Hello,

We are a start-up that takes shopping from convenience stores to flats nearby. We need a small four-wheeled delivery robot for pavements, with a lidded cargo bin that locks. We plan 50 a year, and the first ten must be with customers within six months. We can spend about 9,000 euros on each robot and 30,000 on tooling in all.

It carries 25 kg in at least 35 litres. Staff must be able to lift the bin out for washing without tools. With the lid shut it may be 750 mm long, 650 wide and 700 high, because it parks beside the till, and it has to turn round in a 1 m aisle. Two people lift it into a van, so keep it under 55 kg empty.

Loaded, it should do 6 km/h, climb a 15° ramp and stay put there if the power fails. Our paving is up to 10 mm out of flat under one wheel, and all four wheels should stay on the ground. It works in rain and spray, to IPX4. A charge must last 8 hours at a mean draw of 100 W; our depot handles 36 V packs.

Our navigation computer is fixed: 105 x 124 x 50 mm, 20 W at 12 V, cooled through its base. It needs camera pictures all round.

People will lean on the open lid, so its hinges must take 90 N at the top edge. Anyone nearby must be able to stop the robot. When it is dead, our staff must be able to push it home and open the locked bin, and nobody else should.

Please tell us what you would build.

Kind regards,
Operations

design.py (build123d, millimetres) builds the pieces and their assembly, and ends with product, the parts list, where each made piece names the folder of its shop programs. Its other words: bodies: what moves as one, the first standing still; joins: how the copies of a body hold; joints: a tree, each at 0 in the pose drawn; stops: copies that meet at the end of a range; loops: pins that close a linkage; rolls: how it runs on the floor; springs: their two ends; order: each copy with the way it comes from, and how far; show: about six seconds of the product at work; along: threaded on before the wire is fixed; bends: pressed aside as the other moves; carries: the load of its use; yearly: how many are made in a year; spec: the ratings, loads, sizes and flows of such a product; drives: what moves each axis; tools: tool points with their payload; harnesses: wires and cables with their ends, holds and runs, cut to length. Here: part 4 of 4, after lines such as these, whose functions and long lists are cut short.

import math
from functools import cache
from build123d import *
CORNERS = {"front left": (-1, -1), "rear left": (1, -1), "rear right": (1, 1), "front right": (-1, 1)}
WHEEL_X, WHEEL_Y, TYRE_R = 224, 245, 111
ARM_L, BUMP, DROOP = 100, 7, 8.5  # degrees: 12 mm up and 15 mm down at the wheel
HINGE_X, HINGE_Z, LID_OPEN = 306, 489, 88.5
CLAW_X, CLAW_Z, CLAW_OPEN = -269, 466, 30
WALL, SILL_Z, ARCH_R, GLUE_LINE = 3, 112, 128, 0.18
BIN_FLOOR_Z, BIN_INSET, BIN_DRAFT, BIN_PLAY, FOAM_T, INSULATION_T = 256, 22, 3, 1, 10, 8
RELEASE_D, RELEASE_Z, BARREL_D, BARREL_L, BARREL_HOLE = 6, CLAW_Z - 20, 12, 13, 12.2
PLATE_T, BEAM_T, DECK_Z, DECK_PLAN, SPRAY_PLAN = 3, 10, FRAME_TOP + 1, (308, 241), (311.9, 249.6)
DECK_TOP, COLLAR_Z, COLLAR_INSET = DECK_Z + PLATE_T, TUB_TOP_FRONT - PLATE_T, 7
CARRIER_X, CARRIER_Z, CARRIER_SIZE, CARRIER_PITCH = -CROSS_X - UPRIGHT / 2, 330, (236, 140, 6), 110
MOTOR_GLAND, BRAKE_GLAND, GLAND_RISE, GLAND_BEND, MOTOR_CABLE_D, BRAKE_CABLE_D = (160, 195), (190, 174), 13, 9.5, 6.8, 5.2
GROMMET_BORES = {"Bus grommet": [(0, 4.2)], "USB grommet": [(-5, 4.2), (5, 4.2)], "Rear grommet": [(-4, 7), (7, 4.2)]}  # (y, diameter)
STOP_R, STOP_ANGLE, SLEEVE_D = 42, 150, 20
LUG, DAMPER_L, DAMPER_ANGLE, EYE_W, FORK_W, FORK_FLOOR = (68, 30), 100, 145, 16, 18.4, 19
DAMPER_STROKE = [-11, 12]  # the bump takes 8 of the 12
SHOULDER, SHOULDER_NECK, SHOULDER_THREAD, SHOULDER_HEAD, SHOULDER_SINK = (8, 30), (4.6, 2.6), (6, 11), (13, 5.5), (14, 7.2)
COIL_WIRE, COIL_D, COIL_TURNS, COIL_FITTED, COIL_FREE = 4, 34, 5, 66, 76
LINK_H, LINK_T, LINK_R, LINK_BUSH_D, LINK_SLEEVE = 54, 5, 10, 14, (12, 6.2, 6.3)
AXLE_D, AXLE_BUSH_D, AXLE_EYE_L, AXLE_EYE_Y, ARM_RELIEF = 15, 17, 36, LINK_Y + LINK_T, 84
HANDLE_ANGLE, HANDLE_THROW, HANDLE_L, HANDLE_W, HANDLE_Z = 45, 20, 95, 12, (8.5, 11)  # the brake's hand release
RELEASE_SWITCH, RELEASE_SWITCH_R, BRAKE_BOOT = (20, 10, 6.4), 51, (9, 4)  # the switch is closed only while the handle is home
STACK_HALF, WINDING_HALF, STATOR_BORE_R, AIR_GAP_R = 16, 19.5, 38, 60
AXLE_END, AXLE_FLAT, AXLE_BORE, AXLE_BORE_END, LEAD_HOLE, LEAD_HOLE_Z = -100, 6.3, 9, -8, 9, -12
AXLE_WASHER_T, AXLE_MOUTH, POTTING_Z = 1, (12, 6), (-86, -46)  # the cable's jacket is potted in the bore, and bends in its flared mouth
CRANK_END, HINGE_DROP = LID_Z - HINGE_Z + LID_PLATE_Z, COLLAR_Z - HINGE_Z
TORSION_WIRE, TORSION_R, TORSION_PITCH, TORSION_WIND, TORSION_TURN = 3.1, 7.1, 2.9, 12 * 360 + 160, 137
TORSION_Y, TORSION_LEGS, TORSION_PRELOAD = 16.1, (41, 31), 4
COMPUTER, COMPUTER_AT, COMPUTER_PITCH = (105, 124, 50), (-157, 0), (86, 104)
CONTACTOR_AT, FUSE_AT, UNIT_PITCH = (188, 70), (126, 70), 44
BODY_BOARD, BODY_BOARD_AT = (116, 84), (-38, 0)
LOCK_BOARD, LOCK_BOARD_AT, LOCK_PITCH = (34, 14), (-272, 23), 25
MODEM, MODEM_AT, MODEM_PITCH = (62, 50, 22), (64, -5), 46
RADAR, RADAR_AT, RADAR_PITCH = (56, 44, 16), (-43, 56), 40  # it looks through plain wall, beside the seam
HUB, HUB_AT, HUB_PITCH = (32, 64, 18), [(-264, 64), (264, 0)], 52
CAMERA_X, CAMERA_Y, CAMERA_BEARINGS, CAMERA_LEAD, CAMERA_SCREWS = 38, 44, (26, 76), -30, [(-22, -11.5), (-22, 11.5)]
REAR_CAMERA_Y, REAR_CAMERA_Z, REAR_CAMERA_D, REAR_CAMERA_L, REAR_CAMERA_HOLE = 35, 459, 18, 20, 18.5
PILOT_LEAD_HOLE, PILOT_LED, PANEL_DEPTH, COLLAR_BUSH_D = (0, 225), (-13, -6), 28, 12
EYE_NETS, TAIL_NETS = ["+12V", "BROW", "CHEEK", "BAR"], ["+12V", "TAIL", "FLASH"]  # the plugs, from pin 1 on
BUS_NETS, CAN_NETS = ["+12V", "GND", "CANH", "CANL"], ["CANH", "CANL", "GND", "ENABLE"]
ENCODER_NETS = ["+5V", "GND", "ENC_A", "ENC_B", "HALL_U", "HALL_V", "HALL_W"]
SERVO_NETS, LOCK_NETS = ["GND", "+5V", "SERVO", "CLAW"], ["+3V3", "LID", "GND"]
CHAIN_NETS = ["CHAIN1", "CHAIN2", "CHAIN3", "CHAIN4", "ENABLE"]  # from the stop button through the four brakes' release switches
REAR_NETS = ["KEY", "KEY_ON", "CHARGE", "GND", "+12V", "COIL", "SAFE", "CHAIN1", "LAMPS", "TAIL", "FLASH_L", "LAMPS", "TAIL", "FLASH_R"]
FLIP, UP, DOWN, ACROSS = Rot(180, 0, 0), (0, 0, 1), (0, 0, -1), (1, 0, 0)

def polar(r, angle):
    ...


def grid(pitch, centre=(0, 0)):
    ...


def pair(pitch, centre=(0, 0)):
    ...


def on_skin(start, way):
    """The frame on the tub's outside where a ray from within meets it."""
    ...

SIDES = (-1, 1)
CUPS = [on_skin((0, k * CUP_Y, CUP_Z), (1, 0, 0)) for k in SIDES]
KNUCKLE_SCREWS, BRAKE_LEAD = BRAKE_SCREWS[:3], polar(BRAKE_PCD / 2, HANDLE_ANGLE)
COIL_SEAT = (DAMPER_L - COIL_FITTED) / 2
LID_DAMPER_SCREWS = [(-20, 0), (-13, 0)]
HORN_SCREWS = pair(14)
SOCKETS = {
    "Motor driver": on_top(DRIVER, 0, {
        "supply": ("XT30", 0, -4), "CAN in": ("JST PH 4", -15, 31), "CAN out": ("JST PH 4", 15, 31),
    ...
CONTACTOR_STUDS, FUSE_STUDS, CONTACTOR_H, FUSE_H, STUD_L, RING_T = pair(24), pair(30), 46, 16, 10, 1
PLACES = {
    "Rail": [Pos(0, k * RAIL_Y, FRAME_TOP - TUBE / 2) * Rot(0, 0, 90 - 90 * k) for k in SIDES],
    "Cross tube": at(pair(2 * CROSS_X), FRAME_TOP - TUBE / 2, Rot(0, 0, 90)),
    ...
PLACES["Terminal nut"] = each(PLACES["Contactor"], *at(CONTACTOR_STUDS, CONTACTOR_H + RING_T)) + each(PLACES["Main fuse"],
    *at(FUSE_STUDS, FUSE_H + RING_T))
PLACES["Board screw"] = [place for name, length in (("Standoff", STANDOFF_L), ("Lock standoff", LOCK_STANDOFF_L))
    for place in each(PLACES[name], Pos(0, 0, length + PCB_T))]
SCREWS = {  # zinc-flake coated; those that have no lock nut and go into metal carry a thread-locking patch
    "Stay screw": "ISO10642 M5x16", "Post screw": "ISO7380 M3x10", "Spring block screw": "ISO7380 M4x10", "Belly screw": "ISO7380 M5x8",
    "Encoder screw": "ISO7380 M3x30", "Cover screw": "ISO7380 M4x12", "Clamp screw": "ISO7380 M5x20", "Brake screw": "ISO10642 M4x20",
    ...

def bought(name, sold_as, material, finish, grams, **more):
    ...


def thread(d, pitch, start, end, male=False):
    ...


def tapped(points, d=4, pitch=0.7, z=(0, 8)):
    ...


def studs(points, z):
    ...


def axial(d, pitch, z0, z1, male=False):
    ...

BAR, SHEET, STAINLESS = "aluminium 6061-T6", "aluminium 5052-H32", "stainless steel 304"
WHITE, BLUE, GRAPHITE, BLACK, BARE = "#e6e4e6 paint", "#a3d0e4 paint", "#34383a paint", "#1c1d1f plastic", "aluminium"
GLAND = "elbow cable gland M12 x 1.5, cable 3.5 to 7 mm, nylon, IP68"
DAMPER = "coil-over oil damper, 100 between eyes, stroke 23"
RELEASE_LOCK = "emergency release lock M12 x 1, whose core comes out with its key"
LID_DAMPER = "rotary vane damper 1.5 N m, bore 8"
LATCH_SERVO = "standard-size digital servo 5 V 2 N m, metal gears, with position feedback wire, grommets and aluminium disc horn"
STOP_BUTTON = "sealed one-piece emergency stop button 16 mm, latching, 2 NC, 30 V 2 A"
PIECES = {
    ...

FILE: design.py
    **bought("Lid seal", "hollow EPDM sponge D-profile 10 x 9, 30 N/m, joined to a ring of 1590", "foam", "#2c3131 foam", 35),
    **bought("Bin gasket", "soft self-adhesive EPDM foam tape 8 x 3.5, 12 N/m, 1590 long", "foam", "black foam", 4),
    **bought("Rim gasket", "self-adhesive hollow EPDM sponge D-profile 5 x 5, 20 N/m, 1800 long", "foam", "black foam", 12),
    **bought("Collar gasket", "soft self-adhesive EPDM foam strip 6.5 x 3, one edge bevelled, 1860 long", "foam", "black foam", 5),
    **bought("Pan sealant", "neutral-cure silicone sealant", "silicone", "black rubber", 40),
    **bought("Drain valve", "duckbill drain valve for an 8 mm hole, 2 mm panel", "silicone", "black rubber", 0.3),
    **bought("Release lock barrel", RELEASE_LOCK, "brass C360", "nickel", 7, threads=axial(BARREL_D, 1, -BARREL_L, -0.5, True)),
    **bought("Release lock core", RELEASE_LOCK, "brass C360", "nickel", 6),
    **bought("Release lock nut", "panel nut M12 x 1", "brass C360", "nickel", 2, threads=axial(BARREL_D, 1, 0, 3)),
    **bought("Collar bush", "open cable bush for a 12 mm hole, bore 10", "PA6", BLACK, 0.3),
    **bought("Claw pin", "hardened dowel pin 6 m6 x 16, steel, ISO 8734", "bearing steel 100Cr6", "steel", 3.5),
    **bought("Spring peg", "slotted spring pin ISO 8752 6 x 30, heavy duty", "spring steel", "zinc steel", 4),
    **bought("Anchor pin", "slotted spring pin ISO 8752 6 x 45, heavy duty", "spring steel", "zinc steel", 6),
    **bought("Cross pin", "slotted spring pin ISO 8752 3 x 16, heavy duty", "spring steel", "zinc steel", 0.5),
    **bought("Striker pin", "slotted spring pin ISO 8752 4 x 16, heavy duty", "spring steel", "zinc steel", 0.9),
    **bought("Stator pin", "slotted spring pin ISO 8752 3 x 16, heavy duty", "spring steel", "zinc steel", 0.5),
    **bought("Axle potting", "two-part silicone potting compound", "silicone", "black rubber", 1.3),
    **bought("Motor gland", GLAND, "PA6", BLACK, 6, threads=axial(12, 1.5, 0, -8, True)),
    **bought("Brake gland", GLAND, "PA6", BLACK, 6, threads=axial(12, 1.5, 0, -8, True)),
    **bought("Axle washer", "shim ring DIN 988, 15 x 21 x 1", STAINLESS, "stainless steel", 1.3),
    **bought("Axle circlip", "external circlip DIN 471 15 x 1", "stainless spring steel 301", "stainless steel", 0.7, flexible=True),
    **bought("Pin screw", "button-head screw M6 x 14 with captive bonded sealing washer 16 x 2 and locking patch", "zinc steel",
        "zinc steel", 7, threads=axial(6, 1, 0, -12, True)),
    **bought("Link screw", "button-head screw M6 x 16 with captive washer 16 x 1 and locking patch", "zinc steel", "zinc steel", 6,
        threads=axial(6, 1, 0, -15, True)),
    **bought("Axle bush", "open cable bush for a 9 mm hole, bore 7.5", "PA6", BLACK, 0.2),
    **bought("Damper body", DAMPER, BAR, "black paint", 70),
    **bought("Damper rod", DAMPER, "steel C45", "chrome", 65, threads=axial(25, 1, 13, COIL_SEAT + 3, True)),
    **bought("Damper ring", DAMPER, BAR, BARE, 5, threads=axial(25, 1, 13, COIL_SEAT)),
    **bought("Arm bush", "flanged plain bush 12 x 14 x 12, flange 20, plastic", "PA6", "dark grey plastic", 0.9),
    **bought("Eye bush", "flanged plain bush 15 x 17 x 12, flange 23, plastic", "PA6", "dark grey plastic", 1.1),
    **bought("Link bush", "flanged plain bush 12 x 14 x 6, flange 20, plastic", "PA6", "dark grey plastic", 0.6),
    **bought("Hinge bush", "flanged plain bush 8 x 10 x 10, flange 15, plastic", "PA6", "dark grey plastic", 0.5),
    **bought("Middle bush", "plain sleeve bush 8 x 10 x 6, plastic", "PA6", "dark grey plastic", 0.3),
    **bought("Damper bush", "flanged plain bush 8 x 10 x 7.5, flange 15, plastic", "PA6", "dark grey plastic", 0.4),
    **bought("Lower damper bolt", "shoulder screw 8 x 30, M6, ISO 7379, 12.9", "alloy steel 12.9", "zinc steel", 19,  # zinc-flake coated
        threads=axial(6, 1, -SHOULDER_NECK[1], -SHOULDER_THREAD[1], True)),
    **bought("Lid damper housing", LID_DAMPER, "zinc", "zinc", 40,
        threads=[thread(3, 0.5, (x, HINGE_DROP, z), (x, HINGE_DROP - 8, z)) for x, z in LID_DAMPER_SCREWS]),
    **bought("Lid damper rotor", LID_DAMPER, "zinc", "zinc", 12),
    **bought("Latch servo case", LATCH_SERVO, "PA6-GF30", BLACK, 59),
    **bought("Latch servo output", LATCH_SERVO, BAR, BARE, 4, threads=tapped(HORN_SCREWS, 3, 0.5, (17, 14))),
    **bought("Battery", "lithium-ion battery pack 36 V 25 Ah 900 Wh, with BMS protection and thermistor, XT60",
        "PC-ABS", "#1f5fb8 plastic", 5500),
    **bought("Motor driver", "dual hub-motor servo driver 24-48 V, 2 x 15 A (30 A peak), CAN, with PWM brake outputs and a safety input "
        "that cuts torque and brake outputs", BAR, "black paint", 430),
    **bought("Computer", "embedded GPU computer 12 V 20 W, conduction cooled, with CAN and inertial unit", BAR, "dark grey paint", 700,
        threads=tapped(grid(COMPUTER_PITCH))),
    **bought("Contactor", "DC contactor 50 A 48 V, coil 12 V 3 W", "PBT-GF30", BLACK, 150,
        threads=tapped(pair(UNIT_PITCH)) + studs(CONTACTOR_STUDS, CONTACTOR_H)),
    **bought("Main fuse", "MIDI fuse 30 A 58 V in its holder", "PBT-GF30", BLACK, 45,
        threads=tapped(pair(UNIT_PITCH)) + studs(FUSE_STUDS, FUSE_H)),
    **bought("Modem", "LTE, Wi-Fi and GNSS modem with three SMA sockets, USB 5 V 3 W", BAR, "dark grey paint", 105,
        threads=tapped(pair(MODEM_PITCH))),
    **bought("GNSS aerial", "self-adhesive active GNSS patch aerial 25 x 25 x 8 with coax lead", "ABS", BLACK, 12),
    **bought("Aerial", "self-adhesive flexible wide-band aerial 100 x 20, 0.7 to 6 GHz, with coax lead", "ABS", BLACK, 4),
    **bought("Radar", "radar sensor 77 GHz, 12 V 2 W, CAN", "PBT-GF30", BLACK, 60, threads=tapped(pair(RADAR_PITCH))),
    **bought("Camera", "miniature camera with M7 lens of 120 degrees, 8 across, and coax lead, 5 V 0.4 W", BAR, "black paint", 12),
    **bought("Rear camera", "sealed flush-mount camera M18 x 1, lens of 170 degrees, with coax lead, 5 V 0.4 W", BAR, "black paint", 16,
        threads=axial(REAR_CAMERA_D, 1, -REAR_CAMERA_L, -0.5, True)),
    **bought("Camera nut", "panel nut M18 x 1", "PA6", BLACK, 1, threads=axial(REAR_CAMERA_D, 1, 0, 4)),
    **bought("Camera hub", "camera interface, six coax ports to USB, 5 V 1.5 W", BAR, "dark grey paint", 60,
        threads=tapped([(0, k * HUB_PITCH / 2) for k in SIDES])),
    **bought("Ultrasonic sensor", "sealed ultrasonic sensor 20 mm, 5 V 0.1 W, in its sleeve", "PBT-GF30", "white plastic", 12),
    **bought("Side LED", "green LED 3 mm with leads, 20 mA", "acrylic", "green plastic", 0.3),
    **bought("Stop button body", STOP_BUTTON, "PA6", BLACK, 10, threads=axial(16, 1, -9.5, -0.5, True)),
    **bought("Stop button head", STOP_BUTTON, "PA6", "red plastic", 6),
    **bought("Main switch", "sealed key switch 16 mm, 48 V 5 A", STAINLESS, "stainless steel", 18,
        threads=axial(16, 1, -9.5, -0.5, True)),
    **bought("Charge socket", "sealed charge socket 12 mm with cap, 2 poles, 60 V 6 A", "zinc", BLACK, 12,
        threads=axial(12, 1, -9.5, -0.5, True)),
    **bought("Switch nut", "panel nut M16 x 1", "brass C360", "nickel", 3, threads=axial(16, 1, 0, 3)),
    **bought("Socket nut", "panel nut M12 x 1", "brass C360", "nickel", 2, threads=axial(12, 1, 0, 3)),
    **bought("Rivet nut", "steel rivet nut M5 x 13, as set", "zinc steel", "zinc steel", 2, threads=axial(5, 0.8, -6.5, -12)),
    **bought("Gland nut", "gland lock nut M12 x 1.5", "PA6", BLACK, 1, threads=axial(12, 1.5, 0, 5)),
    **bought("Bus grommet", "slit sealing grommet for a 30 mm hole, 3 mm panel, one cable of 4", "rubber EPDM", "black rubber", 9),
    **bought("USB grommet", "slit sealing grommet for a 30 mm hole, 3 mm panel, two cables of 4", "rubber EPDM", "black rubber", 9),
    **bought("Rear grommet", "slit sealing grommet for a 30 mm hole, 3 mm panel, cables of 4 and 7", "rubber EPDM", "black rubber", 9),
    **bought("Cable tie mount", "self-adhesive cable tie mount 19 x 19", "PA6", "white plastic", 0.7),
    **bought("Deck shim", "shim ring DIN 988, 6 x 12 x 1", STAINLESS, "stainless steel", 0.7),
    **{name: {"bought": size} for name, size in {
        "Bearing inner ring": "BEARING 6003", "Bearing outer ring": "BEARING 6003", "Cover O-ring": "ORING 133.6x1.5",
        "Pan nut": "CLINCH M5", "Strap nut": "CLINCH M5", "Deck nut": "CLINCH M5", "Hatch nut": "CLINCH M4", "Standoff": "STANDOFF M3x10",
        "Driver nut": "CLINCH M4", "Lock standoff": "STANDOFF M3x20", "Block insert": "INSERT M5x10",
        "Terminal nut": "ISO4032 M5", "Link nut": "CLINCH M6", "Lid magnet": "MAGNET 6x5",
    }.items()},
    **{name: {"bought": size, "finish": "zinc steel"} for name, size in SCREWS.items()},
    **bought("Parallel key", "parallel key DIN 6885 A 6 x 6 x 14", "steel C45", "steel", 3.6),
}


def all_of(name):
    return [f"{name}-{k + 1}" for k in range(len(PLACES[name]))]


def share(name, k, parts=4):
    """The copies of a piece that belong to the k-th of several like groups."""
    n = len(PLACES[name]) // parts
    return all_of(name)[k * n:(k + 1) * n]


def place_of(copy):
    name, _, number = copy.rpartition("-")
    return PLACES[name][int(number) - 1]


def point(copy, *p):
    return [round(v, 3) for v in (place_of(copy) * Pos(*p)).position]


def way(copy, *d):
    return [round(v, 5) for v in (place_of(copy) * Pos(*d)).position - place_of(copy).position]


def joined(first, second, how):
    """Joins each copy of the first to its own copy of the second."""
    first, second = (all_of(c) if isinstance(c, str) else c for c in (first, second))
    return [[copy, second[k * len(second) // len(first)], how] for k, copy in enumerate(first)]


def put(what, travel=30, along=UP):
    """Steps for these copies, or for all of a piece; each comes in along a direction of its own frame."""
    steps = {}
    for copy in all_of(what) if isinstance(what, str) else what:
        steps.setdefault(tuple(way(copy, *along)), []).append(copy)
    return [{"put": group, "from": list(direction), "travel": travel} for direction, group in steps.items()]


def bench(name, *steps):
    return {"group": name, "steps": [s for step in steps for s in step]}


def aside(name, direction, travel, *steps):
    """Builds a group on the bench and puts it in."""
    return [bench(name, *steps), {"put": [f"@{name}"], "from": list(direction), "travel": travel}]


HALVES = ["Left tub half-1", "Right tub half-1"]
SWINGS = [f"{side} swing arm-{k}" for k in (1, 2) for side in ("Right", "Left")]
DAMS = ["Left crank dam-1", "Right crank dam-1", "Striker dam-1"]
JOINS = [
    *[[rail, tube, "weld"] for rail in all_of("Rail") for tube in all_of("Cross tube")],  # TIG
    *joined("Inner cheek", "Rail", "weld"), *joined("Outer cheek", "Rail", "weld"),
    # The rivet nuts are upset in the tubes
    *joined(all_of("Rivet nut")[:6], "Rail", "crimp"), *joined(all_of("Rivet nut")[6:], "Cross tube", "crimp"),
    *joined(all_of("Pan nut") + all_of("Strap nut") + all_of("Driver nut") + all_of("Standoff")[:4], "Belly pan", "press"),
    *joined("Pan sealant", "Belly pan", "glue"), *joined("Battery pad", "Battery strap", "glue"),
    *joined(all_of("Hatch gasket") + all_of("Spray seal"), "Deck", "glue"),
    *joined("Collar bush", "Collar", "press"), *joined("Drain valve", "Belly pan", "snap"),
    *joined(all_of("Standoff")[4:], "Front carrier", "press"), *joined("Lock standoff", "Collar", "press"),
    *joined(all_of("Deck nut") + all_of("Hatch nut"), "Deck", "press"), *[[f"{name}-1", "Deck-1", "snap"] for name in GROMMET_BORES],
    *joined(all_of("Cable tie mount")[:10] + all_of("Battery chock"), "Belly pan", "glue"), *joined("Deck gasket", "Deck", "glue"),
    *joined(all_of("Cable tie mount")[10:14], "Collar", "glue"), ["Cable tie mount-15", "Seam strip-2", "glue"],
    *joined(all_of("Cable tie mount")[15:19], "Upright", "glue"),
    *joined(all_of("Cable tie mount")[19:], all_of("Upright")[::3], "glue"),
    *joined("Arm bush", SWINGS, "press"), *joined("Eye bush", SWINGS, "press"), *joined("Spacer", "Damper body", "press"),
    *joined(all_of("Link bush")[::2], "Torque link", "press"), *joined(all_of("Link bush")[1::2], "Knuckle", "press"),
    *joined(all_of("Link nut")[::2], "Outer cheek", "press"), *joined(all_of("Link nut")[1::2], "Torque link", "press"),
    *joined("Axle bush", "Axle", "press"), *joined("Stator carrier", "Axle", "press"), *joined("Stator pin", "Stator carrier", "press"),
    *joined("Axle potting", "Axle", "glue"), *joined("Damper bush", "Damper rod", "press"), *joined("Axle circlip", "Axle", "snap"),
    *joined("Motor stator", "Stator carrier", "glue"), *joined("Motor rotor", "Wheel shell", "glue"),
    *joined("Encoder ring", "Wheel cover", "glue"),
    *joined("Shaft seal", "Wheel cover", "press"),
    *joined("Tyre", "Wheel shell", "press"),  # stretched on, and its bead clamped between shell and cover
    *joined(all_of("Bearing outer ring")[::2], "Wheel shell", "press"), *joined(all_of("Bearing outer ring")[1::2], "Wheel cover", "press"),
    *joined("Hubcap", "Wheel shell", "snap"),
    *[[strip, half, "glue"] for strip in all_of("Seam strip") for half in HALVES], [*HALVES, "glue"],
    *[j for name in ("Side block", "End block", "Top block", "Ultrasonic sensor", "Aerial") for j in joined(name, HALVES, "glue")],
    *joined(["Switch cup-1", "Stop cup-1"], HALVES, "glue"),
    *joined("Block insert", "Top block", "press"),  # knurled and melted in
    *[[f"{side} {a}-1", f"{side} {b}-1", "glue"] for side in ("Left", "Right") for a, b in (
        ("eye housing", "tub half"), ("eye lens", "eye housing"), ("light bar", "eye housing"), ("tail housing", "tub half"),
        ("tail lens", "tail housing"))],
    *joined("Band", "Collar", "glue"), *joined("Side light", "Collar", "glue"), *joined("Side LED", "Side light", "glue"),
    *joined("Hinge bush", "Hinge block", "press"), *joined("Spring peg", "Hinge crank", "press"),
    *joined("Middle bush", "Spring block", "press"), *joined("Anchor pin", "Spring block", "press"),
    *joined("Cross pin", "Hinge shaft", "press"), *joined("Claw pin", "Latch post", "press"),
    *joined([*DAMS, "Collar gasket-1", "GNSS aerial-1"], "Collar", "glue"), *joined("Rim gasket", "Band", "glue"),
    *joined("Rear camera", HALVES, "glue"),
    *joined(["Lid skin-1", "Hinge plate-1", "Striker plate-1", "Lid seal-1"], "Lid liner", "glue"),
    *joined("Striker pin", "Striker", "press"), *joined("Lid magnet", "Striker", "glue"),
    *joined("Floor insulation", "Hatch", "glue"), *joined(all_of("Side insulation") + all_of("End insulation"), "Bin", "glue"),
    *joined(all_of("Bin gasket") + all_of("Bin grip"), "Bin", "glue"),
    *joined("Bin", "Floor insulation", "rests"),
]

ON_KNUCKLE = ["Knuckle", "Axle", "Axle potting", "Axle washer", "Axle circlip", "Axle bush", "Parallel key", "Stator carrier",
    "Stator pin", "Motor stator", "Encoder head", "Encoder screw", "Bearing inner ring", "Clamp plate", "Clamp screw", "Brake body",
    "Brake screw"]
ON_WHEEL = ["Wheel shell", "Motor rotor", "Bearing outer ring", "Tyre", "Wheel cover", "Encoder ring", "Shaft seal", "Cover O-ring",
    "Cover screw", "Hubcap", "Brake disc"]
ON_LID = ["Lid skin", "Lid liner", "Hinge plate", "Striker plate", "Lid seal", "Striker", "Striker pin", "Lid magnet", "Striker screw",
    "Lid bolt", "Hinge crank", "Spring peg", "Hinge shaft", "Cross pin", "Lid damper rotor"]
BODIES, JOINTS, STOPS, LOOPS, SPRINGS, DRIVES, ARM_STEPS, WHEEL_STEPS = {"chassis": all_of("Rail")}, [], [], [], [], [], [], []
for k, (corner, (sx, sy)) in enumerate(CORNERS.items()):
    def own(*names):
        return [copy for name in names for copy in share(name, k)]

    arm, knuckle, link, wheel, damper, piston, release = (f"{corner} {part}"
        for part in ("arm", "knuckle", "link", "wheel", "damper", "damper rod", "brake release"))
    swing, (strut,), (tie,), (brake,) = SWINGS[k], own("Damper body"), own("Torque link"), own("Brake body")
    link_nuts, link_bushes, link_sleeves, link_screws = (own(f"Link {part}") for part in ("nut", "bush", "sleeve", "screw"))
    centre, outboard, inboard = [sx * WHEEL_X, sy * WHEEL_Y, TYRE_R], (0, sy, 0), (0, -sy, 0)
    BODIES |= {
        arm: [swing, *own("Arm bush", "Eye bush", "Lower damper bolt")], knuckle: [*own(*ON_KNUCKLE), link_bushes[1]],
        link: [tie, link_bushes[0], link_nuts[1], link_sleeves[1], link_screws[1]], wheel: own(*ON_WHEEL), release: own("Brake release"),
        damper: [strut, *own("Spacer")], piston: own("Damper rod", "Damper ring", "Damper bush", "Coil spring"),
    }
    JOINTS += [
        {"name": arm, "type": "hinge", "on": "chassis", "moves": arm, "at": point(swing, 0, 0, 0), "axis": [0, -sx, 0],
            "range": [-DROOP, BUMP], "holds_by": "load"},  # it floats between the robot's weight and its spring
        {"name": knuckle, "type": "hinge", "on": arm, "moves": knuckle, "at": [sx * WHEEL_X, sy * (AXLE_EYE_Y - AXLE_EYE_L / 2), TYRE_R],
            "axis": [0, sx, 0], "range": [-DROOP, BUMP]},
        {"name": link, "type": "hinge", "on": "chassis", "moves": link, "at": point(tie, 0, 0, LINK_T / 2), "axis": [0, -sx, 0],
            "range": [-DROOP, BUMP]},
        {"name": wheel, "type": "hinge", "on": knuckle, "moves": wheel, "at": centre, "axis": [0, -1, 0]},
        {"name": release, "type": "hinge", "on": knuckle, "moves": release, "at": point(brake, 0, 0, sum(HANDLE_Z) / 2),
            "axis": list(outboard), "range": [0, HANDLE_THROW], "holds_by": own("Brake release", "Brake body")},
        {"name": damper, "type": "hinge", "on": "chassis", "moves": damper, "at": point(strut, 0, 0, DAMPER_L), "axis": [0, 1, 0]},
        {"name": piston, "type": "slide", "on": damper, "moves": piston, "at": point(strut, 0, 0, DAMPER_L / 2), "axis": way(strut, *UP),
            "range": DAMPER_STROKE},
    ]
    LOOPS += [{"between": [piston, arm], "at": point(strut, 0, 0, 0), "axis": [0, 1, 0]},
        {"between": [link, knuckle], "at": point(link_sleeves[1], 0, 0, LINK_SLEEVE[2] / 2), "axis": [0, 1, 0]}]
    STOPS += [{"joint": arm, "at": limit, "between": [swing, *own("Stop sleeve")]} for limit in (-DROOP, BUMP)]
    STOPS += [{"joint": release, "at": limit, "between": own("Brake release", "Brake body")} for limit in (0, HANDLE_THROW)]
    SPRINGS += [{"copy": own("Coil spring")[0], "from": [piston, point(strut, 0, 0, COIL_SEAT)],
        "to": [damper, point(strut, 0, 0, COIL_SEAT + COIL_FITTED)]}]
    # Turning on the spot with 25 kg aboard takes 13 N m a wheel at a tyre friction of 0.7, and 16 to 18 at 1, for seconds
    DRIVES += [{"joint": wheel, "by": own("Motor stator", "Motor rotor"), "rated": 8, "peak": 20, "speed": 1032, "brake": True}]
    stop_pin, *arm_pins = own("Pivot pin")
    off_stop = polar(-34, STOP_ANGLE)
    ARM_STEPS += [
        *put(own("Stop sleeve"), 60, (0, -1, 0)), *put([stop_pin], 70),
        bench(arm, put([swing]), put(own("Arm bush", "Eye bush")),
              aside(damper, way(strut, *UP), 50, put(own("Damper body", "Damper rod")), put(own("Spacer")),
                  put(own("Coil spring"), 100, DOWN), put(own("Damper ring"), 40, DOWN), put(own("Damper bush"))),
              put(own("Lower damper bolt"), 60)),
        {"put": [f"@{arm}"], "path": [[sx * off_stop.X, 0, off_stop.Y], [0, 0, -170]]}, *put(arm_pins, 70), *put(own("Pin screw")),
        *aside(link, outboard, 30, put([tie]), put(link_nuts[1:]), put(link_bushes[:1]), put(link_sleeves[:1])), *put(link_screws[:1]),
    ]
    outer, inner = (share("Bearing inner ring", 2 * k + n, 8) + share("Bearing outer ring", 2 * k + n, 8) for n in (0, 1))
    # A wheel is built, wired and tried on the bench; its cable goes ahead of the axle through brake, bushes, washer and circlip
    WHEEL_STEPS += [
        *aside(knuckle, outboard, 100, put(own("Knuckle")), put(link_bushes[1:]), put(link_sleeves[1:]),
               put(own("Brake body", "Brake disc", "Brake release")), put(own("Brake screw"))),
        *put(link_screws[1:]),
        *aside(wheel, outboard, 160,
               put(own("Wheel shell")), put(outer, 60, DOWN), put(own("Motor rotor"), 50, DOWN), put(own("Tyre"), 70, DOWN),
               aside(f"{corner} axle", inboard, 70,
                     put(own("Axle")), put(own("Axle bush")), put(own("Parallel key"), along=(0, -1, 0)),
                     aside(f"{corner} stator", outboard, 60, put(own("Stator carrier")), put(own("Stator pin")),
                         put(own("Motor stator"), 50, DOWN), put(own("Encoder head"), along=DOWN), put(own("Encoder screw"))),
                     [{"put": own("Axle potting"), "in_place": "poured"}]),
               aside(f"{corner} cover", inboard, 120,
                     put(own("Wheel cover")), put(inner), put(own("Encoder ring")), put(own("Cover O-ring")),
                     put(own("Shaft seal"), along=DOWN)),
               put(own("Cover screw"))),
        *put(own("Clamp plate")), *put(own("Clamp screw")),
        *[{"put": [copy], "path": [[0, -7 * sy, 0], [0, 0, -60]]} for copy in own("Axle washer", "Axle circlip")],
    ]

BODIES |= {"lid": [copy for name in ON_LID for copy in all_of(name)], "claw": ["Claw-1", "Latch servo output-1", *all_of("Claw screw")],
    "stop button": ["Stop button head-1"], "lock core": ["Release lock core-1"]}

JOINTS += [
    {"name": "lid", "type": "hinge", "on": "chassis", "moves": "lid", "at": [HINGE_X, 0, HINGE_Z], "axis": [0, 1, 0],
        "range": [-LID_OPEN, 0]},
    {"name": "latch", "type": "hinge", "on": "chassis", "moves": "claw", "at": [CLAW_X, 0, CLAW_Z], "axis": [0, 1, 0],
        "range": [0, CLAW_OPEN]},
    {"name": "stop button", "type": "slide", "on": "chassis", "moves": "stop button", "at": point("Stop button head-1", 0, 0, 0),
        "axis": way("Stop button head-1", *DOWN), "range": [0, 4]},
    {"name": "release lock", "type": "slide", "on": "chassis", "moves": "lock core", "at": point("Release lock core-1", 0, 0, 0),
        "axis": way("Release lock core-1", *UP), "range": [0, BARREL_L + 2], "comes_out": True,
        "holds_by": ["Release lock core-1", "Release lock barrel-1"]},
]
STOPS += [
    {"joint": "lid", "at": 0, "between": ["Spring peg-1", "Hinge block-1"]},
    {"joint": "lid", "at": -LID_OPEN, "between": ["Striker-1", "Rim-1"]},
    *[{"joint": "stop button", "at": limit, "between": ["Stop button head-1", "Stop button body-1"]} for limit in (0, 4)],
    {"joint": "release lock", "at": 0, "between": ["Release lock core-1", "Release lock barrel-1"]},
]
for hand, spring in ((1, "Left torsion spring-1"), (-1, "Right torsion spring-1")):
    tip = Vector(-TORSION_R, -TORSION_LEGS[1], hand * TORSION_PITCH * TORSION_WIND / 360).rotate(Axis.Z, TORSION_WIND)
    SPRINGS += [{"copy": spring, "from": ["chassis", point(spring, -TORSION_R, TORSION_LEGS[0], 0)], "to": ["lid", point(spring, *tip)]}]
DRIVES += [{"joint": "latch", "by": ["Latch servo case-1", "Latch servo output-1"], "rated": 0.65, "peak": 2, "speed": 300}]

INWARD = (-1, 0, 0)


def cheek_steps(k):
    screws = share("Stay screw", k, 2)
    return aside(f"{('left', 'right')[k]} cheeks", DOWN, 30, put(share("Inner cheek", k, 2)), put(share("Cheek stay", k, 2)),
        put(screws[::2]), put(share("Outer cheek", k, 2)), put(screws[1::2]))


def tub_half_steps(k):
    side, inward, outward = ("Left", "Right")[k], (0, -SIDES[k], 0), (0, SIDES[k], 0)
    controls = (
        [put("Switch cup"), put("Main switch", 70), put(["Switch nut-2"], 40), put("Charge socket", 70), put("Socket nut", 40)],
        [put("Stop cup"), put(["Stop button body-1", "Stop button head-1"], 70), put(["Switch nut-1"], 40)],
    )[k]
    return aside(
        f"{side.lower()} half", outward, 60,
        put([HALVES[k]]), *[put(share(name, k, 2), along=INWARD) for name in ("Side block", "End block", "Top block")],
        put(share("Block insert", k, 2)), put(share("Aerial", k, 2)),
        put([f"{side} eye housing-1", f"{side} tail housing-1"], 80, inward),
        put([f"{side} eye lens-1", f"{side} tail lens-1"], 80, outward), put([f"{side} light bar-1"], 80, outward),
        put(share("Eye board", k, 2) + share("Tail board", k, 2), along=DOWN),
        put(all_of("Lamp screw")[3 * k:3 * k + 3] + share("Lamp screw", 3 + k, 5)),
        put(share("Ultrasonic sensor", k, 2)), aside(f"{side.lower()} controls", Plane(CUPS[k]).z_dir, 70, *controls),
    )


ORDER = [
    *put(["Rail-1"]), *put("Cross tube"), *put(["Rail-2"]), *cheek_steps(0), *cheek_steps(1), *put("Rivet nut"),
    *put(all_of("Link nut")[::2]),
    *aside("pan", DOWN, 160, put("Belly pan"), put("Pan nut"), put("Strap nut"), put(all_of("Standoff")[:4], along=DOWN),
        put("Driver nut"), put("Drain valve", along=DOWN), put(all_of("Cable tie mount")[:10]), put("Battery chock", 150)),
    *put("Motor gland"), *put("Brake gland"), *put("Gland nut"),
    *ARM_STEPS,
    {"put": ["Pan sealant-1"], "in_place": "poured"},  # laid from a cartridge
    *put("Motor driver", 160, (0, 1, 0)), *put("Driver screw", 48),
    *put(["Computer-1", "Contactor-1", "Main fuse-1"], 160), *put("Unit screw"),
    {"put": ["Power board-1"], "path": [[0, 0, 60], [0, 30, 0], [0, 0, 100]]}, *put(all_of("Board screw")[:4]),
    *put("Terminal nut"), *put("Deck shim"),
    *aside("deck", UP, 30, put("Deck"), put("Deck nut"), put("Hatch nut"), put("Hatch gasket"), put("Deck gasket", along=DOWN)),
    *put("Deck screw"), *put("Upright"), *put("Upright bolt", 130), *put(all_of("Cable tie mount")[15:]),
    *put("Lower body", 170, DOWN), *put("Belly screw"),
    *WHEEL_STEPS,
    *aside("front carrier", (-1, 0, 0), 60,
           put("Front carrier"), put(all_of("Standoff")[4:], along=DOWN), put("Radar"), put("Radar screw"), put("Modem"),
           put("Modem screw"), put("Body board"), put(all_of("Board screw")[4:8])),
    *put("Carrier screw"), {"put": all_of("Spray seal"), "from": UP, "travel": 280},
    *aside("tub", UP, 420, tub_half_steps(0), tub_half_steps(1), put("Seam strip", 60, INWARD), put(["Cable tie mount-15"]),
           put(["Release lock barrel-1", "Release lock core-1"]), put("Release lock nut")),
    *put("Tub screw", 275), *put("Rear camera"), *put("Camera nut", 20),
    *aside("collar", UP, 100,
           put("Collar"), put("Lock standoff", along=DOWN), put("Rim post"), put("Post screw"), put("Collar bush"), put("Collar gasket"),
           put("Side light", along=(0, 1, 0)), put("Side LED", along=DOWN), put("Band"), put("Rim gasket"),
           [{"put": [camera], "path": [way(camera, -13, 0, 0), [0, 0, 40]]} for camera in all_of("Camera")], put("Camera screw"),
           put("GNSS aerial"),
           put("Lock board"), put(all_of("Board screw")[8:]), put(all_of("Cable tie mount")[10:14]),
           put("Hinge block", along=(0, -1, 0)), [{"put": all_of("Hinge tie"), "from": UP, "travel": 30}], put("Hinge screw"),
           put("Hinge bush", 15),
           [{"put": all_of("Hinge crank"), "path": [[-28, 0, 0], [0, 0, 50]]}], put("Spring peg", 35),
           aside("spring block", DOWN, 30, put("Spring block"), put("Middle bush")), put("Spring block screw"),
           *[aside(f"{side.lower()} lid spring", DOWN, 30, put([f"{side} torsion spring-1"]), put([arbor], 50))
               for side, arbor in zip(("Left", "Right"), all_of("Spring arbor"))],
           put(["Lid damper housing-1", "Lid damper rotor-1"], along=(0, -1, 0)), put("Lid damper screw"),
           put("Hinge shaft", 200), put("Cross pin"), put("Anchor pin", 50), put("Camera hub"), put("Hub screw"),
           aside("latch", DOWN, 40, put("Latch bracket"), put(["Latch servo case-1", "Latch servo output-1"], 50), put("Servo screw"),
               put("Claw", along=DOWN), put("Claw screw"), aside("latch pivot", (0, 1, 0), 20, put("Latch post"), put("Claw pin"))),
           put("Latch screw"), put("Latch guard", 80, DOWN), put("Guard screw")),
    {"put": ["Latch beam-1"], "path": [[3, 0, 0], [0, 0, 40]]}, *put("Collar bolt"), *put("Collar screw"),
    *put([f"{name}-1" for name in GROMMET_BORES], 15),
    *aside("lid", way("Lid skin-1", *UP), 60,
           put("Lid liner"), put(["Hinge plate-1", "Striker plate-1"]), put("Lid skin", 60), put("Lid seal"),
           aside("striker", way("Lid skin-1", *DOWN), 40, put("Striker"), put("Striker pin"), put("Lid magnet")), put("Striker screw")),
    *put("Lid bolt", 100),
    *put(DAMS, 60), *put("Rim", 50), *put("Rim screw"),
    *put("Battery", 460), *aside("strap", UP, 460, put("Battery strap"), put("Battery pad", 120, DOWN)), *put("Strap screw"),
    *aside("hatch", UP, 300, put("Hatch"), put("Floor insulation")), *put("Hatch screw"),
    *aside("bin", UP, 300, put("Bin"), put("Bin gasket", 280), put("Bin grip"), put("Side insulation"), put("End insulation")),
    *put("Hubcap"),
]


# ---------------------------------------------------------------- Wiring

# Rails: 36 V from the battery through the 30 A main fuse and the contactor to both motor drivers (15 A fuse each); through
# the main switch and a soft start to two 12 V 3 A converters on the power board (one for computer, cameras and modem, one for
# contactor coil, lamps, radar and body board); 5 V 3 A on the body board (latch servo, ultrasonic sensors); 3.3 V on both boards.
# Each driver is set to draw 14 A at most (2 x 250 W); at 20 N m a motor's phases carry 17 A for seconds.
# Each hub motor, with its Hall sensors, encoder and brake: its axle's driver, by its motor and brake cables. The driver pulls a
# brake in at 36 V (18 W for 0.3 s) and holds it at 14 V (2.7 W); the four hold 40 N m, and a slope of 15 degrees asks 22.
# Stop button, by the rear loom: one contact feeds the coils of contactor and precharge relay; the other, in series with the four
# brakes' release switches, feeds ENABLE, the drivers' safety input, by the CAN leads: with one handle left over, nothing drives.
# Without ENABLE a driver cuts torque and brake outputs in hardware, so the brakes close even while the rolling motors feed its
# bus, or if the contactor has welded.
# The power board's controller charges the drivers through 10 ohms and closes the contactor at 85% of the pack: with their 6 W
# drawn, the bus reaches 93% of 30 V and 96% of 42. It drops the coil if the computer hangs, the bin isn't locked or a charger is in.
# Watts, rolling loaded at 1.5 m/s: traction 35, brakes 11, drivers 6, computer 20, cameras 7, modem 3, radar 2, contactor 3,
# lamps and boards 7, converters' loss 6; together 100, for 8 hours on nine tenths of the pack.
# CAN: computer, front driver, rear driver, power board, body board, radar; the first and last terminate it.
# Cameras: coax to two hubs, USB to the computer. Aerials: coax to the modem.
# Latch servo with its feedback, lid sensor, eyes, side lights and ultrasonic sensors: the body board, each by its own lead, but the eye and side light of a side share a loom.


def end(copy, by, at, out, row=None, **more):
    """A harness's end on a bought unit, in that unit's own frame."""
    return {"on": copy, "by": by, "at": point(copy, *at), "out": way(copy, *out), **({"row": way(copy, *row)} if row else {}), **more}


def plug(board, ref, **more):
    return {"board": board, "ref": ref, **more}


def socket(copy, name, **more):
    kind, place = SOCKETS[copy.rpartition("-")[0]][name]
    return end(copy, kind, place.position, Plane(place).z_dir, Plane(place).x_dir, **more)


def tied(*mounts, off=7.5, beside=0):
    return {f"t{k}": {"tie": f"Cable tie mount-{k}", "at": point(f"Cable tie mount-{k}", 0, beside, off),
        "along": way(f"Cable tie mount-{k}", *ACROSS)} for k in mounts}


def stripped(copy, at, along, **more):
    """Where a cable's jacket ends."""
    return {"on": copy, "by": "strip", "at": point(copy, *at), "along": way(copy, *along), **more}


def in_gland(copy, **more):
    """An elbow gland's grip, and the breakout behind it in the pan."""
    return {"gland": {"by": copy, "at": point(copy, GLAND_BEND + 12, 0, GLAND_RISE), "along": ACROSS, **more},
        "fork": {"at": point(copy, 0, 0, -12), "along": (0, 1, 0)}}


def on_upright(k, beside):
    mount = f"Cable tie mount-{15 + k}"
    return {f"u{k}": {"tie": mount, "at": point(mount, 0, beside, 6.2), "along": (0, 1, 0)}}


def through(name, bore=0):
    """Up through a bore of one of the deck's grommets."""
    return [point(f"{name}-1", 0, GROMMET_BORES[name][bore][0], z) for z in (-4, PLATE_T + 9)]


def wires(nets, first, second, size, amps, pins=None):
    """One wire a net, from these pins of the first end to the second end's, from pin 1 on."""
    colours = [WIRE_COLOURS.get(net.split(">")[0], SIGNAL_COLOURS[k]) for k, net in enumerate(nets)]
    return [[net, f"{first}.{pin}", f"{second}.{k + 1}", f"{size} {colours[k]}", amps]
        for k, (net, pin) in enumerate(zip(nets, pins or range(1, 9)))]


def renamed(first, second):
    return [a if a == b else f"{a}>{b}" for a, b in zip(first, second)]


def twisted(*via):
    return {"via": list(via), "cover": "twisted"}


def harness(name, after, ends, runs, holds=None, **cores):
    return {"name": name, "after": after, "ends": ends, "holds": holds or {}, "runs": runs, **cores}


def lead(name, after, a, b, run, holds=None, cover=None, **cores):
    """A harness of one run, from a to b."""
    return harness(name, after, {"a": a, "b": b}, [{"via": ["a", *run, "b"], **({"cover": cover} if cover else {})}], holds, **cores)


def jacketed(kind, d, first, second, *groups):
    """A cable whose cores, in groups of (nets, size, amps), are numbered alike at both ends."""
    cores = [wire for group in groups for wire in wires(group[0], first, second, *group[1:])]
    return {"kind": kind, "d": d, "from": first, "to": second,
        "cores": [[net, str(pin), str(pin), size, amps] for pin, (net, _, _, size, amps) in enumerate(cores, 1)]}


def ready_made(kind, d, amps):
    return [{"kind": kind, "d": d, "from": "a", "to": "b", "amps": amps}]


POWER, BODY = "Power board-1", "Body board-1"
WIRE_COLOURS = {"GND": "black", "CANH": "yellow", "CANL": "green",
    **dict.fromkeys(("+12V", "+12V_PC", "+5V", "+3V3", "LAMPS", "VFRONT", "VREAR", "CHARGE", "KEY"), "red")}
SIGNAL_COLOURS = ("brown", "blue", "white", "grey", "violet", "orange", "pink")
IN_PAN, ON_CARRIER, IN_TUB, UNDER_COLLAR = "Board screw-4", "Carrier screw-4", "Tub screw-8", "Collar screw-4"
THREADED, LABEL, GENDER = {"fitted_in_place": True}, {"keyed": "label"}, {"keyed": "pins at one end, sockets at the other"}
HARNESSES = [
    harness("Battery lead", IN_PAN, {
        "pack": socket("Battery-1", "supply", after="Strap screw-2", **GENDER), "board": plug(POWER, "J1"),
        **{name: end("Main fuse-1", "ring M5", (*p, FUSE_H), (0, -1, 0), UP) for name, p in zip(("in", "out"), FUSE_STUDS)},
    }, [["pack", 100, "board"], ["pack", 110, "in"], ["out", 80, "board"]],
        wires=[["GND", "pack.1", "board.1", "AWG12 silicone black", 30], ["VPACK", "pack.2", "in.1", "AWG12 silicone red", 30],
            ["VIN", "out.1", "board.2", "AWG12 silicone red", 30]]),
    harness("Contactor loop", IN_PAN, {
        "board": plug(POWER, "J2"), **{name: end("Contactor-1", "ring M5", (*p, CONTACTOR_H), (0, -1, 0), UP)
            for name, p in zip(("in", "out"), CONTACTOR_STUDS)},
    }, [["board", 55, "in"], ["board", 72, "out"]],
        wires=[["VBAT", "board.1", "in.1", "AWG12 silicone red", 28], ["VDRIVE", "board.2", "out.1", "AWG12 silicone red", 28]]),
    lead("Coil lead", IN_PAN, plug(POWER, "J6"), end("Contactor-1", "lead", (19, 0, 30), ACROSS, UP), [120, (214, 0, 128), (222, 50, 124)],
        wires=wires(["COIL", "COIL_LOW"], "a", "b", "AWG22", 0.25)),
    lead("Front driver supply", IN_PAN, plug(POWER, "J3", **LABEL), socket("Motor driver-1", "supply"),
        [165, (190, 45, 170), (165, 95, 163), "t6", 81, "t5", 111, "t7", 81, "t8", 170, (-180, 60, 152), (-185, 10, 151)],
        tied(5, 6, 7, 8), "twisted", wires=wires(["GND", "VFRONT"], "a", "b", "AWG16 silicone", 14)),
    lead("Rear driver supply", IN_PAN, plug(POWER, "J4", **LABEL), socket("Motor driver-2", "supply", **GENDER), [40],
        wires=wires(["GND", "VREAR"], "a", "b", "AWG16 silicone", 14)),
    lead("Computer CAN", IN_PAN, socket("Computer-1", "CAN"), socket("Motor driver-1", "CAN in"), [65], None, "twisted",
        wires=wires(CAN_NETS[:3], "a", "b", "AWG26", 0.05)),
    lead("Power board CAN", IN_PAN, plug(POWER, "J9"), socket("Motor driver-2", "CAN out"), [140, (190, -60, 150)], None, "twisted",
        wires=wires(CAN_NETS, "a", "b", "AWG26", 0.05)),
    harness("Front loom", IN_PAN, {
        "supply": plug(POWER, "J7"), "bus": plug(POWER, "J8"), "rear": socket("Motor driver-2", "CAN in"),
        "computer": socket("Computer-1", "supply"), "front": socket("Motor driver-1", "CAN out"),
        "body": plug(BODY, "J1", after=ON_CARRIER),
    }, [
        ["supply", 60, "t4"], twisted("bus", 80, "t4"), twisted("rear", 180, (165, -45, 180), "t4"),
        {"via": ["t4", 81, "t3", 111, "t1"], "cover": "braid"}, ["t1", 120, (-105, -80, 178), "computer"],
        twisted("t1", 81, "t2"), twisted("t2", 175, (-170, -45, 180), "front"),
        {"via": ["t2", 235, (-175, -70, 200), (-220, -50, 218), *through("Bus grommet"), (-243, -45, 280), "body"], "cover": "shrink"},
    ], tied(1, 2, 3, 4), wires=[
        *wires(["+12V_PC", "GND"], "supply", "computer", "AWG20", 2.5),
        *wires(BUS_NETS, "bus", "body", "AWG24", 1),
        *wires(CAN_NETS, "rear", "front", "AWG26", 0.05),
    ]),
    harness("Rear loom", IN_TUB, {
        "board": plug(POWER, "J5"), "left": plug("Tail board-1", "J1"), "right": plug("Tail board-2", "J1"),
        **{name: end(copy, "solder", (0, 0, -PANEL_DEPTH), DOWN, (0, 1, 0), pitch=3)
            for name, copy in (("stop", "Stop button body-1"), ("switch", "Main switch-1"), ("socket", "Charge socket-1"))},
    }, [
        {"via": ["board", 290, (185, -28, 190), (222, -12, 212), *through("Rear grommet"), (285, 0, 290), "t15"], "cover": "shrink"},
        ["t15", 135, (270, 30, 362), (252, 54, 388), "stop"], ["t15", 145, (262, -28, 374), (246, -50, 400), "switch"],
        ["t15", 130, (272, -36, 356), (250, -56, 374), "socket"],
        ["t15", 185, (290, -60, 348), (256, -88, 400), "u2", 80, (248, -145, 430), "left"],
        ["t15", 185, (290, 60, 348), (258, 84, 400), "u3", 80, (248, 145, 430), "right"],
    ], tied(15, off=8.5) | on_upright(2, -1.5) | on_upright(3, -1.5), wires=[
        *wires(REAR_NETS[:2], "board", "switch", "AWG20", 2), *wires(REAR_NETS[2:4], "board", "socket", "AWG20", 4, (3, 4)),
        *wires(REAR_NETS[4:8], "board", "stop", "AWG24", 0.25, range(5, 9)),
        *[wire for side, first in (("left", 9), ("right", 12))
            for wire in wires(renamed(REAR_NETS[first - 1:], TAIL_NETS), "board", side, "AWG26", 0.06, range(first, first + 3))],
    ]),
    lead("Radar lead", ON_CARRIER, plug(BODY, "J8"), end("Radar-1", "lead", (0, 0, 0), DOWN, ACROSS), [95], None, "twisted",
        wires=wires(BUS_NETS, "a", "b", "AWG24", 0.2)),
    lead("Servo lead", UNDER_COLLAR, plug(BODY, "J6"), end("Latch servo case-1", "lead", (0, 0, -26.7), DOWN, ACROSS),
        [130, (-244, -56, 395), (-255, -62, 445)], None, "twisted", wires=wires(SERVO_NETS, "a", "b", "AWG24", 0.8)),
    lead("Lock lead", UNDER_COLLAR, plug(BODY, "J7"), plug("Lock board-1", "J1"),
        [185, (-246, -8, 392), (-266, 22, 420), (*LOCK_BOARD_AT, 470)], wires=wires(LOCK_NETS, "a", "b", "AWG26", 0.01)),
    lead("Modem cable", IN_TUB, socket("Modem-1", "USB"), socket("Computer-1", "modem"), [150, *through("USB grommet", 1)[::-1]],
        cables=ready_made("USB cable", 4, 0.6)),
    lead("Front hub cable", UNDER_COLLAR, socket("Camera hub-1", "USB"), socket("Computer-1", "front hub"),
        [330, (-250, 60, 400), *through("USB grommet")[::-1]], cables=ready_made("USB cable", 4, 0.8)),
    lead("Rear hub cable", UNDER_COLLAR, socket("Camera hub-2", "USB"), socket("Computer-1", "rear hub"),
        [480, (256, 4, 380), *through("Rear grommet", 1)[::-1], (200, 4, 216), (125, -75, 210), "t10", 111, "t9", 155, (-100, -75, 208),
             (-116, -35, 195)], tied(9, 10, off=6.6), cables=ready_made("USB cable", 4, 0.6)),
    lead("GNSS lead", UNDER_COLLAR, end("GNSS aerial-1", "lead", (0, 0, 0), DOWN), socket("Modem-1", "GNSS", **LABEL),
        [148, (-232, 170, 440), "u6", 70], on_upright(6, 1.2), cables=ready_made("coax", 1.8, 0.02)),
]
for k, (sy, port) in enumerate(zip(SIDES, ("LTE", "Wi-Fi")), 1):
    wall = Plane(on_skin((-205, 0, 378), (0, sy, 0))).offset(-WALL - 1.2)
    tapes = {"wall": {"by": "tape", "on": HALVES[k - 1], "at": tuple(wall.origin), "along": tuple(wall.x_dir)}}
    if sy < 0:
        tapes["plate"] = {"by": "tape", "on": "Front carrier-1", "at": (CARRIER_X + 1.2, -10, 395), "along": (0, 1, 0)}
    HARNESSES += [lead(f"{port} lead", IN_TUB, end(f"Aerial-{k}", "lead", (-4 * sy, 0, 3.4), (-sy, 0, 0)), socket("Modem-1", port, **LABEL),
        [110, "wall", 150, f"u{4 + k}", *([110, "plate", 76] if sy < 0 else [55])], tapes | on_upright(4 + k, -1.2),
        cables=ready_made("coax", 1.8, 0.1))]
for k, (corner, (sx, sy)) in enumerate(CORNERS.items(), 1):
    def place(x, y, z):
        return sx * x, sy * y, z

    name, column, axle, right = corner.capitalize(), -sx * sy, f"Axle-{k}", sy > 0
    driver, camera_hub = (f"{unit}-{1 + (sx > 0)}" for unit in ("Motor driver", "Camera hub"))
    phases = [f"{net}{k}" for net in "UVW"]
    gland, brake_gland, chain = f"Motor gland-{k}", f"Brake gland-{k}", CHAIN_NETS[k - 1:k + 1]
    coil, wheel_on = [f"BRAKE{k}", f"BRAKE{k}_LOW"], {"after": f"Axle circlip-{k}"}
    # One jacketed cable runs unbroken from the stator to the pan; its seven signal cores are laid up in a screen of their own,
    # whose drain wire joins GND at the driver. The plugs' housings go on once it is through the gland.
    HARNESSES += [harness(f"{name} motor cable", f"Axle potting-{k}", {
        "motor": end(f"Motor stator-{k}", "solder", (0, STATOR_BORE_R, LEAD_HOLE_Z), (0, -1, 0), ACROSS, pitch=3),
        "halls": end(f"Motor stator-{k}", "solder", polar(STATOR_BORE_R, 135) + (0, 0, LEAD_HOLE_Z), polar(-1, 135), UP, pitch=1.5),
        "encoder": end(f"Encoder head-{k}", "solder", (27, 10, LEAD_HOLE_Z), (0, 1, 0), UP, pitch=1.5),
        "inner": stripped(axle, (0, 0, POTTING_Z[1] + 6), UP), "outer": stripped(gland, (GLAND_BEND + 1, 0, GLAND_RISE), INWARD, **wheel_on),
        "phases": socket(driver, ("phases", column), **THREADED, **wheel_on),
        "signals": socket(driver, ("encoder", column), **THREADED, **wheel_on),
    }, [
        ["motor", 23, "hub"], ["halls", 30, "hub"], ["encoder", 40, point(axle, 18, 24, LEAD_HOLE_Z), "hub"],
        ["hub", 40, point(axle, 0, 0, LEAD_HOLE_Z - 8), "inner"],
        ["inner", 26, "potting", 215, point(axle, 0, 0, AXLE_END), place(234, 131, 119), place(250, 125, 133), place(262, 127, 166),
            place(232, 131, 194), "gland", 11, "outer"],
        ["outer", 31, "fork"], ["fork", 85, "phases"], ["fork", 95, "signals"],
    ], {
        "hub": {"at": point(axle, 0, 15, LEAD_HOLE_Z), "along": UP},
        "potting": {"by": f"Axle potting-{k}", "at": point(axle, 0, 0, sum(POTTING_Z) / 2), "along": (0, 1, 0)}, **in_gland(gland, **wheel_on),
    }, cables=[
        jacketed("3x0.85 + 7x0.08 screened PUR robot cable", MOTOR_CABLE_D, "inner", "outer", (phases, "AWG18 PTFE", 7),
            (ENCODER_NETS, "AWG28 PTFE", 0.05)),
    ], wires=[
        *wires(phases, "inner", "motor", "AWG18 PTFE", 7), *wires(ENCODER_NETS[:4], "inner", "encoder", "AWG28 PTFE", 0.05, range(4, 8)),
        *wires(ENCODER_NETS[:2] + ENCODER_NETS[4:], "inner", "halls", "AWG28 PTFE", 0.05, (4, 5, 8, 9, 10)),
        *wires(phases, "outer", "phases", "AWG18 PTFE", 7), *wires(ENCODER_NETS, "outer", "signals", "AWG28 PTFE", 0.05, range(4, 11)),
    ])]
    # Two cores of the brake's cable go to its driver, the release switch's two to the power board
    mounts, to_board = [
        ((2, 1, 3), [60, "t2", 81, "t1", 111, "t3", 100]), ((), [75]), ((), [180, (196, 20, 176)]),
        ((8, 7, 5), [60, "t8", 81, "t7", 111, "t5", 180, (90, 90, 150), (92, 10, 140)]),
    ][k - 1]
    HARNESSES += [harness(f"{name} brake cable", wheel_on["after"], {
        "brake": end(f"Brake body-{k}", "lead", BRAKE_LEAD - (0, 0, BRAKE_BOOT[1]), DOWN),
        "outer": stripped(brake_gland, (GLAND_BEND + 1, 0, GLAND_RISE), INWARD),
        "coil": socket(driver, ("brake", column), **THREADED), "switch": plug(POWER, f"J{9 + k}", **THREADED, **LABEL),
    }, [
        ["brake", 105, place(250, 160, 146), "gland", 11, "outer"], ["outer", 31, "fork"], ["fork", 75, "coil"],
        twisted("fork", *to_board, "switch"),
    ], in_gland(brake_gland) | tied(*mounts, off=6.5, beside=6), cables=[
        jacketed("4x0.34 robot cable", BRAKE_CABLE_D, "brake", "outer", (coil + chain, "AWG22 PTFE", 0.5)),
    ], wires=wires(coil, "outer", "coil", "AWG22 PTFE", 0.5) + wires(chain, "outer", "switch", "AWG22 PTFE", 0.02, (3, 4)))]

    def coax(where, camera, port, run, holds=None):
        source = end(f"Camera-{camera + right}", "lead", (CAMERA_LEAD, 0, 0), DOWN) if camera else end(f"Rear camera-{1 + right}", "lead",
            (0, 0, -REAR_CAMERA_L), DOWN)
        return lead(f"{name} {where} camera lead", UNDER_COLLAR, source, socket(camera_hub, port, **LABEL), run, holds,
            cables=ready_made("coax", 1.8, 0.1))

    def taped(x, y):
        return {"tape": {"by": "tape", "on": "Collar-1", "at": place(x, y, COLLAR_Z - 1.2), "along": ACROSS}}

    corner_tie, to_upright = tied(10 + k, off=5.5), [85, place(205, 198, 478), f"t{10 + k}", 100, f"u{k}"]
    if sx > 0:
        HARNESSES += [coax("end", None, 6 if right else 2, [95, place(290, 35, 440), place(280, 28, 432)]),
            coax("side", 7, 5 if right else 1, [120, place(-10, 236, 470), "tape", 220, place(110, 222, 478), *to_upright[1:], 110,
                place(257, 45, 436)], taped(50, 230) | corner_tie | on_upright(k, 1.5))]
        continue
    ports = (3, 5, 6) if right else (1, 2, 4)
    dips = [(105, (-283, 46, 440)), (55, (-268, 92, 434)), (65, (-257, 92, 428))] if right else [
        (220, (-291, -22, 418), (-284, 18, 414)), (205, (-258, -35, 413), (-258, 22, 413)), (225, (-254, -35, 409), (-254, 30, 408))]
    side = "LR"[right]
    HARNESSES += [
        coax("end", 1, ports[0], dips[0]),
        coax("corner", 3, ports[1], [90, place(268, 134, 460), f"u{k}", *dips[1]], on_upright(k, 2.4)),
        coax("side", 5, ports[2], [*to_upright, *dips[2]], corner_tie | on_upright(k, 0.4)),
        lead(f"{name} ultrasonic lead", IN_TUB, plug(BODY, f"J{4 + right}", **LABEL),
            end(f"Ultrasonic sensor-{1 + right}", "lead", (0, 0, -20), DOWN, ACROSS),
             [175 if right else 145, (-256, BODY_BOARD_AT[0] + 38 * sy, 275), place(281, 56 - 8 * sy, 252), place(288, 85, 285)],
             wires=wires(["+5V", f"TRIG_{side}", f"ECHO_{side}", "GND"], "a", "b", "AWG26", 0.02)),
        harness(f"{name} lamp loom", UNDER_COLLAR, {
            "board": plug(BODY, f"J{2 + right}"), "eye": plug(f"Eye board-{1 + right}", "J1"),
            "pilot": end(f"Side LED-{1 + right}", "solder", (0, 0, PILOT_LED[0]), DOWN, ACROSS, pitch=2),
        }, [["board", 150 if right else 90, f"u{k}"], [f"u{k}", 90, place(245, 150, 425), "eye"],
        [f"u{k}", 280, place(215, 185, 440), place(125, 230, 472), "tape", 90, place(20, 228, 484), place(*PILOT_LEAD_HOLE, COLLAR_Z), "pilot"]],
            on_upright(k, -2.2) | taped(62, 234),
            wires=wires(renamed(["LAMPS", *[f"{net}_{side}" for net in EYE_NETS[1:]]], EYE_NETS), "board", "eye", "AWG26", 0.15)
            + wires([f"PILOT_{side}", "PILOT"], "board", "pilot", "AWG26", 0.02, (5, 6))),
    ]

product = {
    "name": "Pavement delivery robot",
    "yearly": 50,
    "pieces": PIECES,
    "bodies": BODIES,
    "joins": JOINS,
    "joints": JOINTS,
    "stops": STOPS,
    "loops": LOOPS,
    "springs": SPRINGS,
    "bends": [["Lid seal-1", "Bin-1"], *[list(both) for both in zip(all_of("Stop sleeve"), SWINGS)]],
    "drives": DRIVES,
    "rolls": {"along": [-1, 0, 0], "wheels": [[f"{corner} wheel", tyre] for corner, tyre in zip(CORNERS, all_of("Tyre"))]},
    "tools": [{"on": "Bin-1", "at": [0, 0, BIN_FLOOR_Z + WALL], "payload_kg": 25}],
    "carries": [{"on": ["Bin-1"], "newtons": 245}],
    "harnesses": HARNESSES,
    "order": ORDER,
    "show": [
        {"move": {"lid": -LID_OPEN}, "seconds": 1.2},
        {"move": {"latch": CLAW_OPEN}, "seconds": 0.4},
        {"light": True, "seconds": 0.3},
        {"move": {"roll": 700}, "seconds": 2},
        *[{"move": {f"{corner} arm": 6 * (sx == axle) for corner, (sx, _) in CORNERS.items()}, "seconds": 0.3} for axle in SIDES],
        {"move": {f"{corner} arm": 0 for corner in CORNERS}, "seconds": 0.3},
        {"move": {"latch": 0}, "seconds": 0.4},
        {"move": {"lid": 0}, "seconds": 1.2},
    ],
    "spec": {  # mass and mean power are estimates; a push of 90 N on the open lid tips the robot
        "grams": 48000, "size": [None, 566, None], "volts": 36, "watts": 100, "run_hours": 8, "loads": [{"joint": "lid", "newtons": 90}],
    },
}
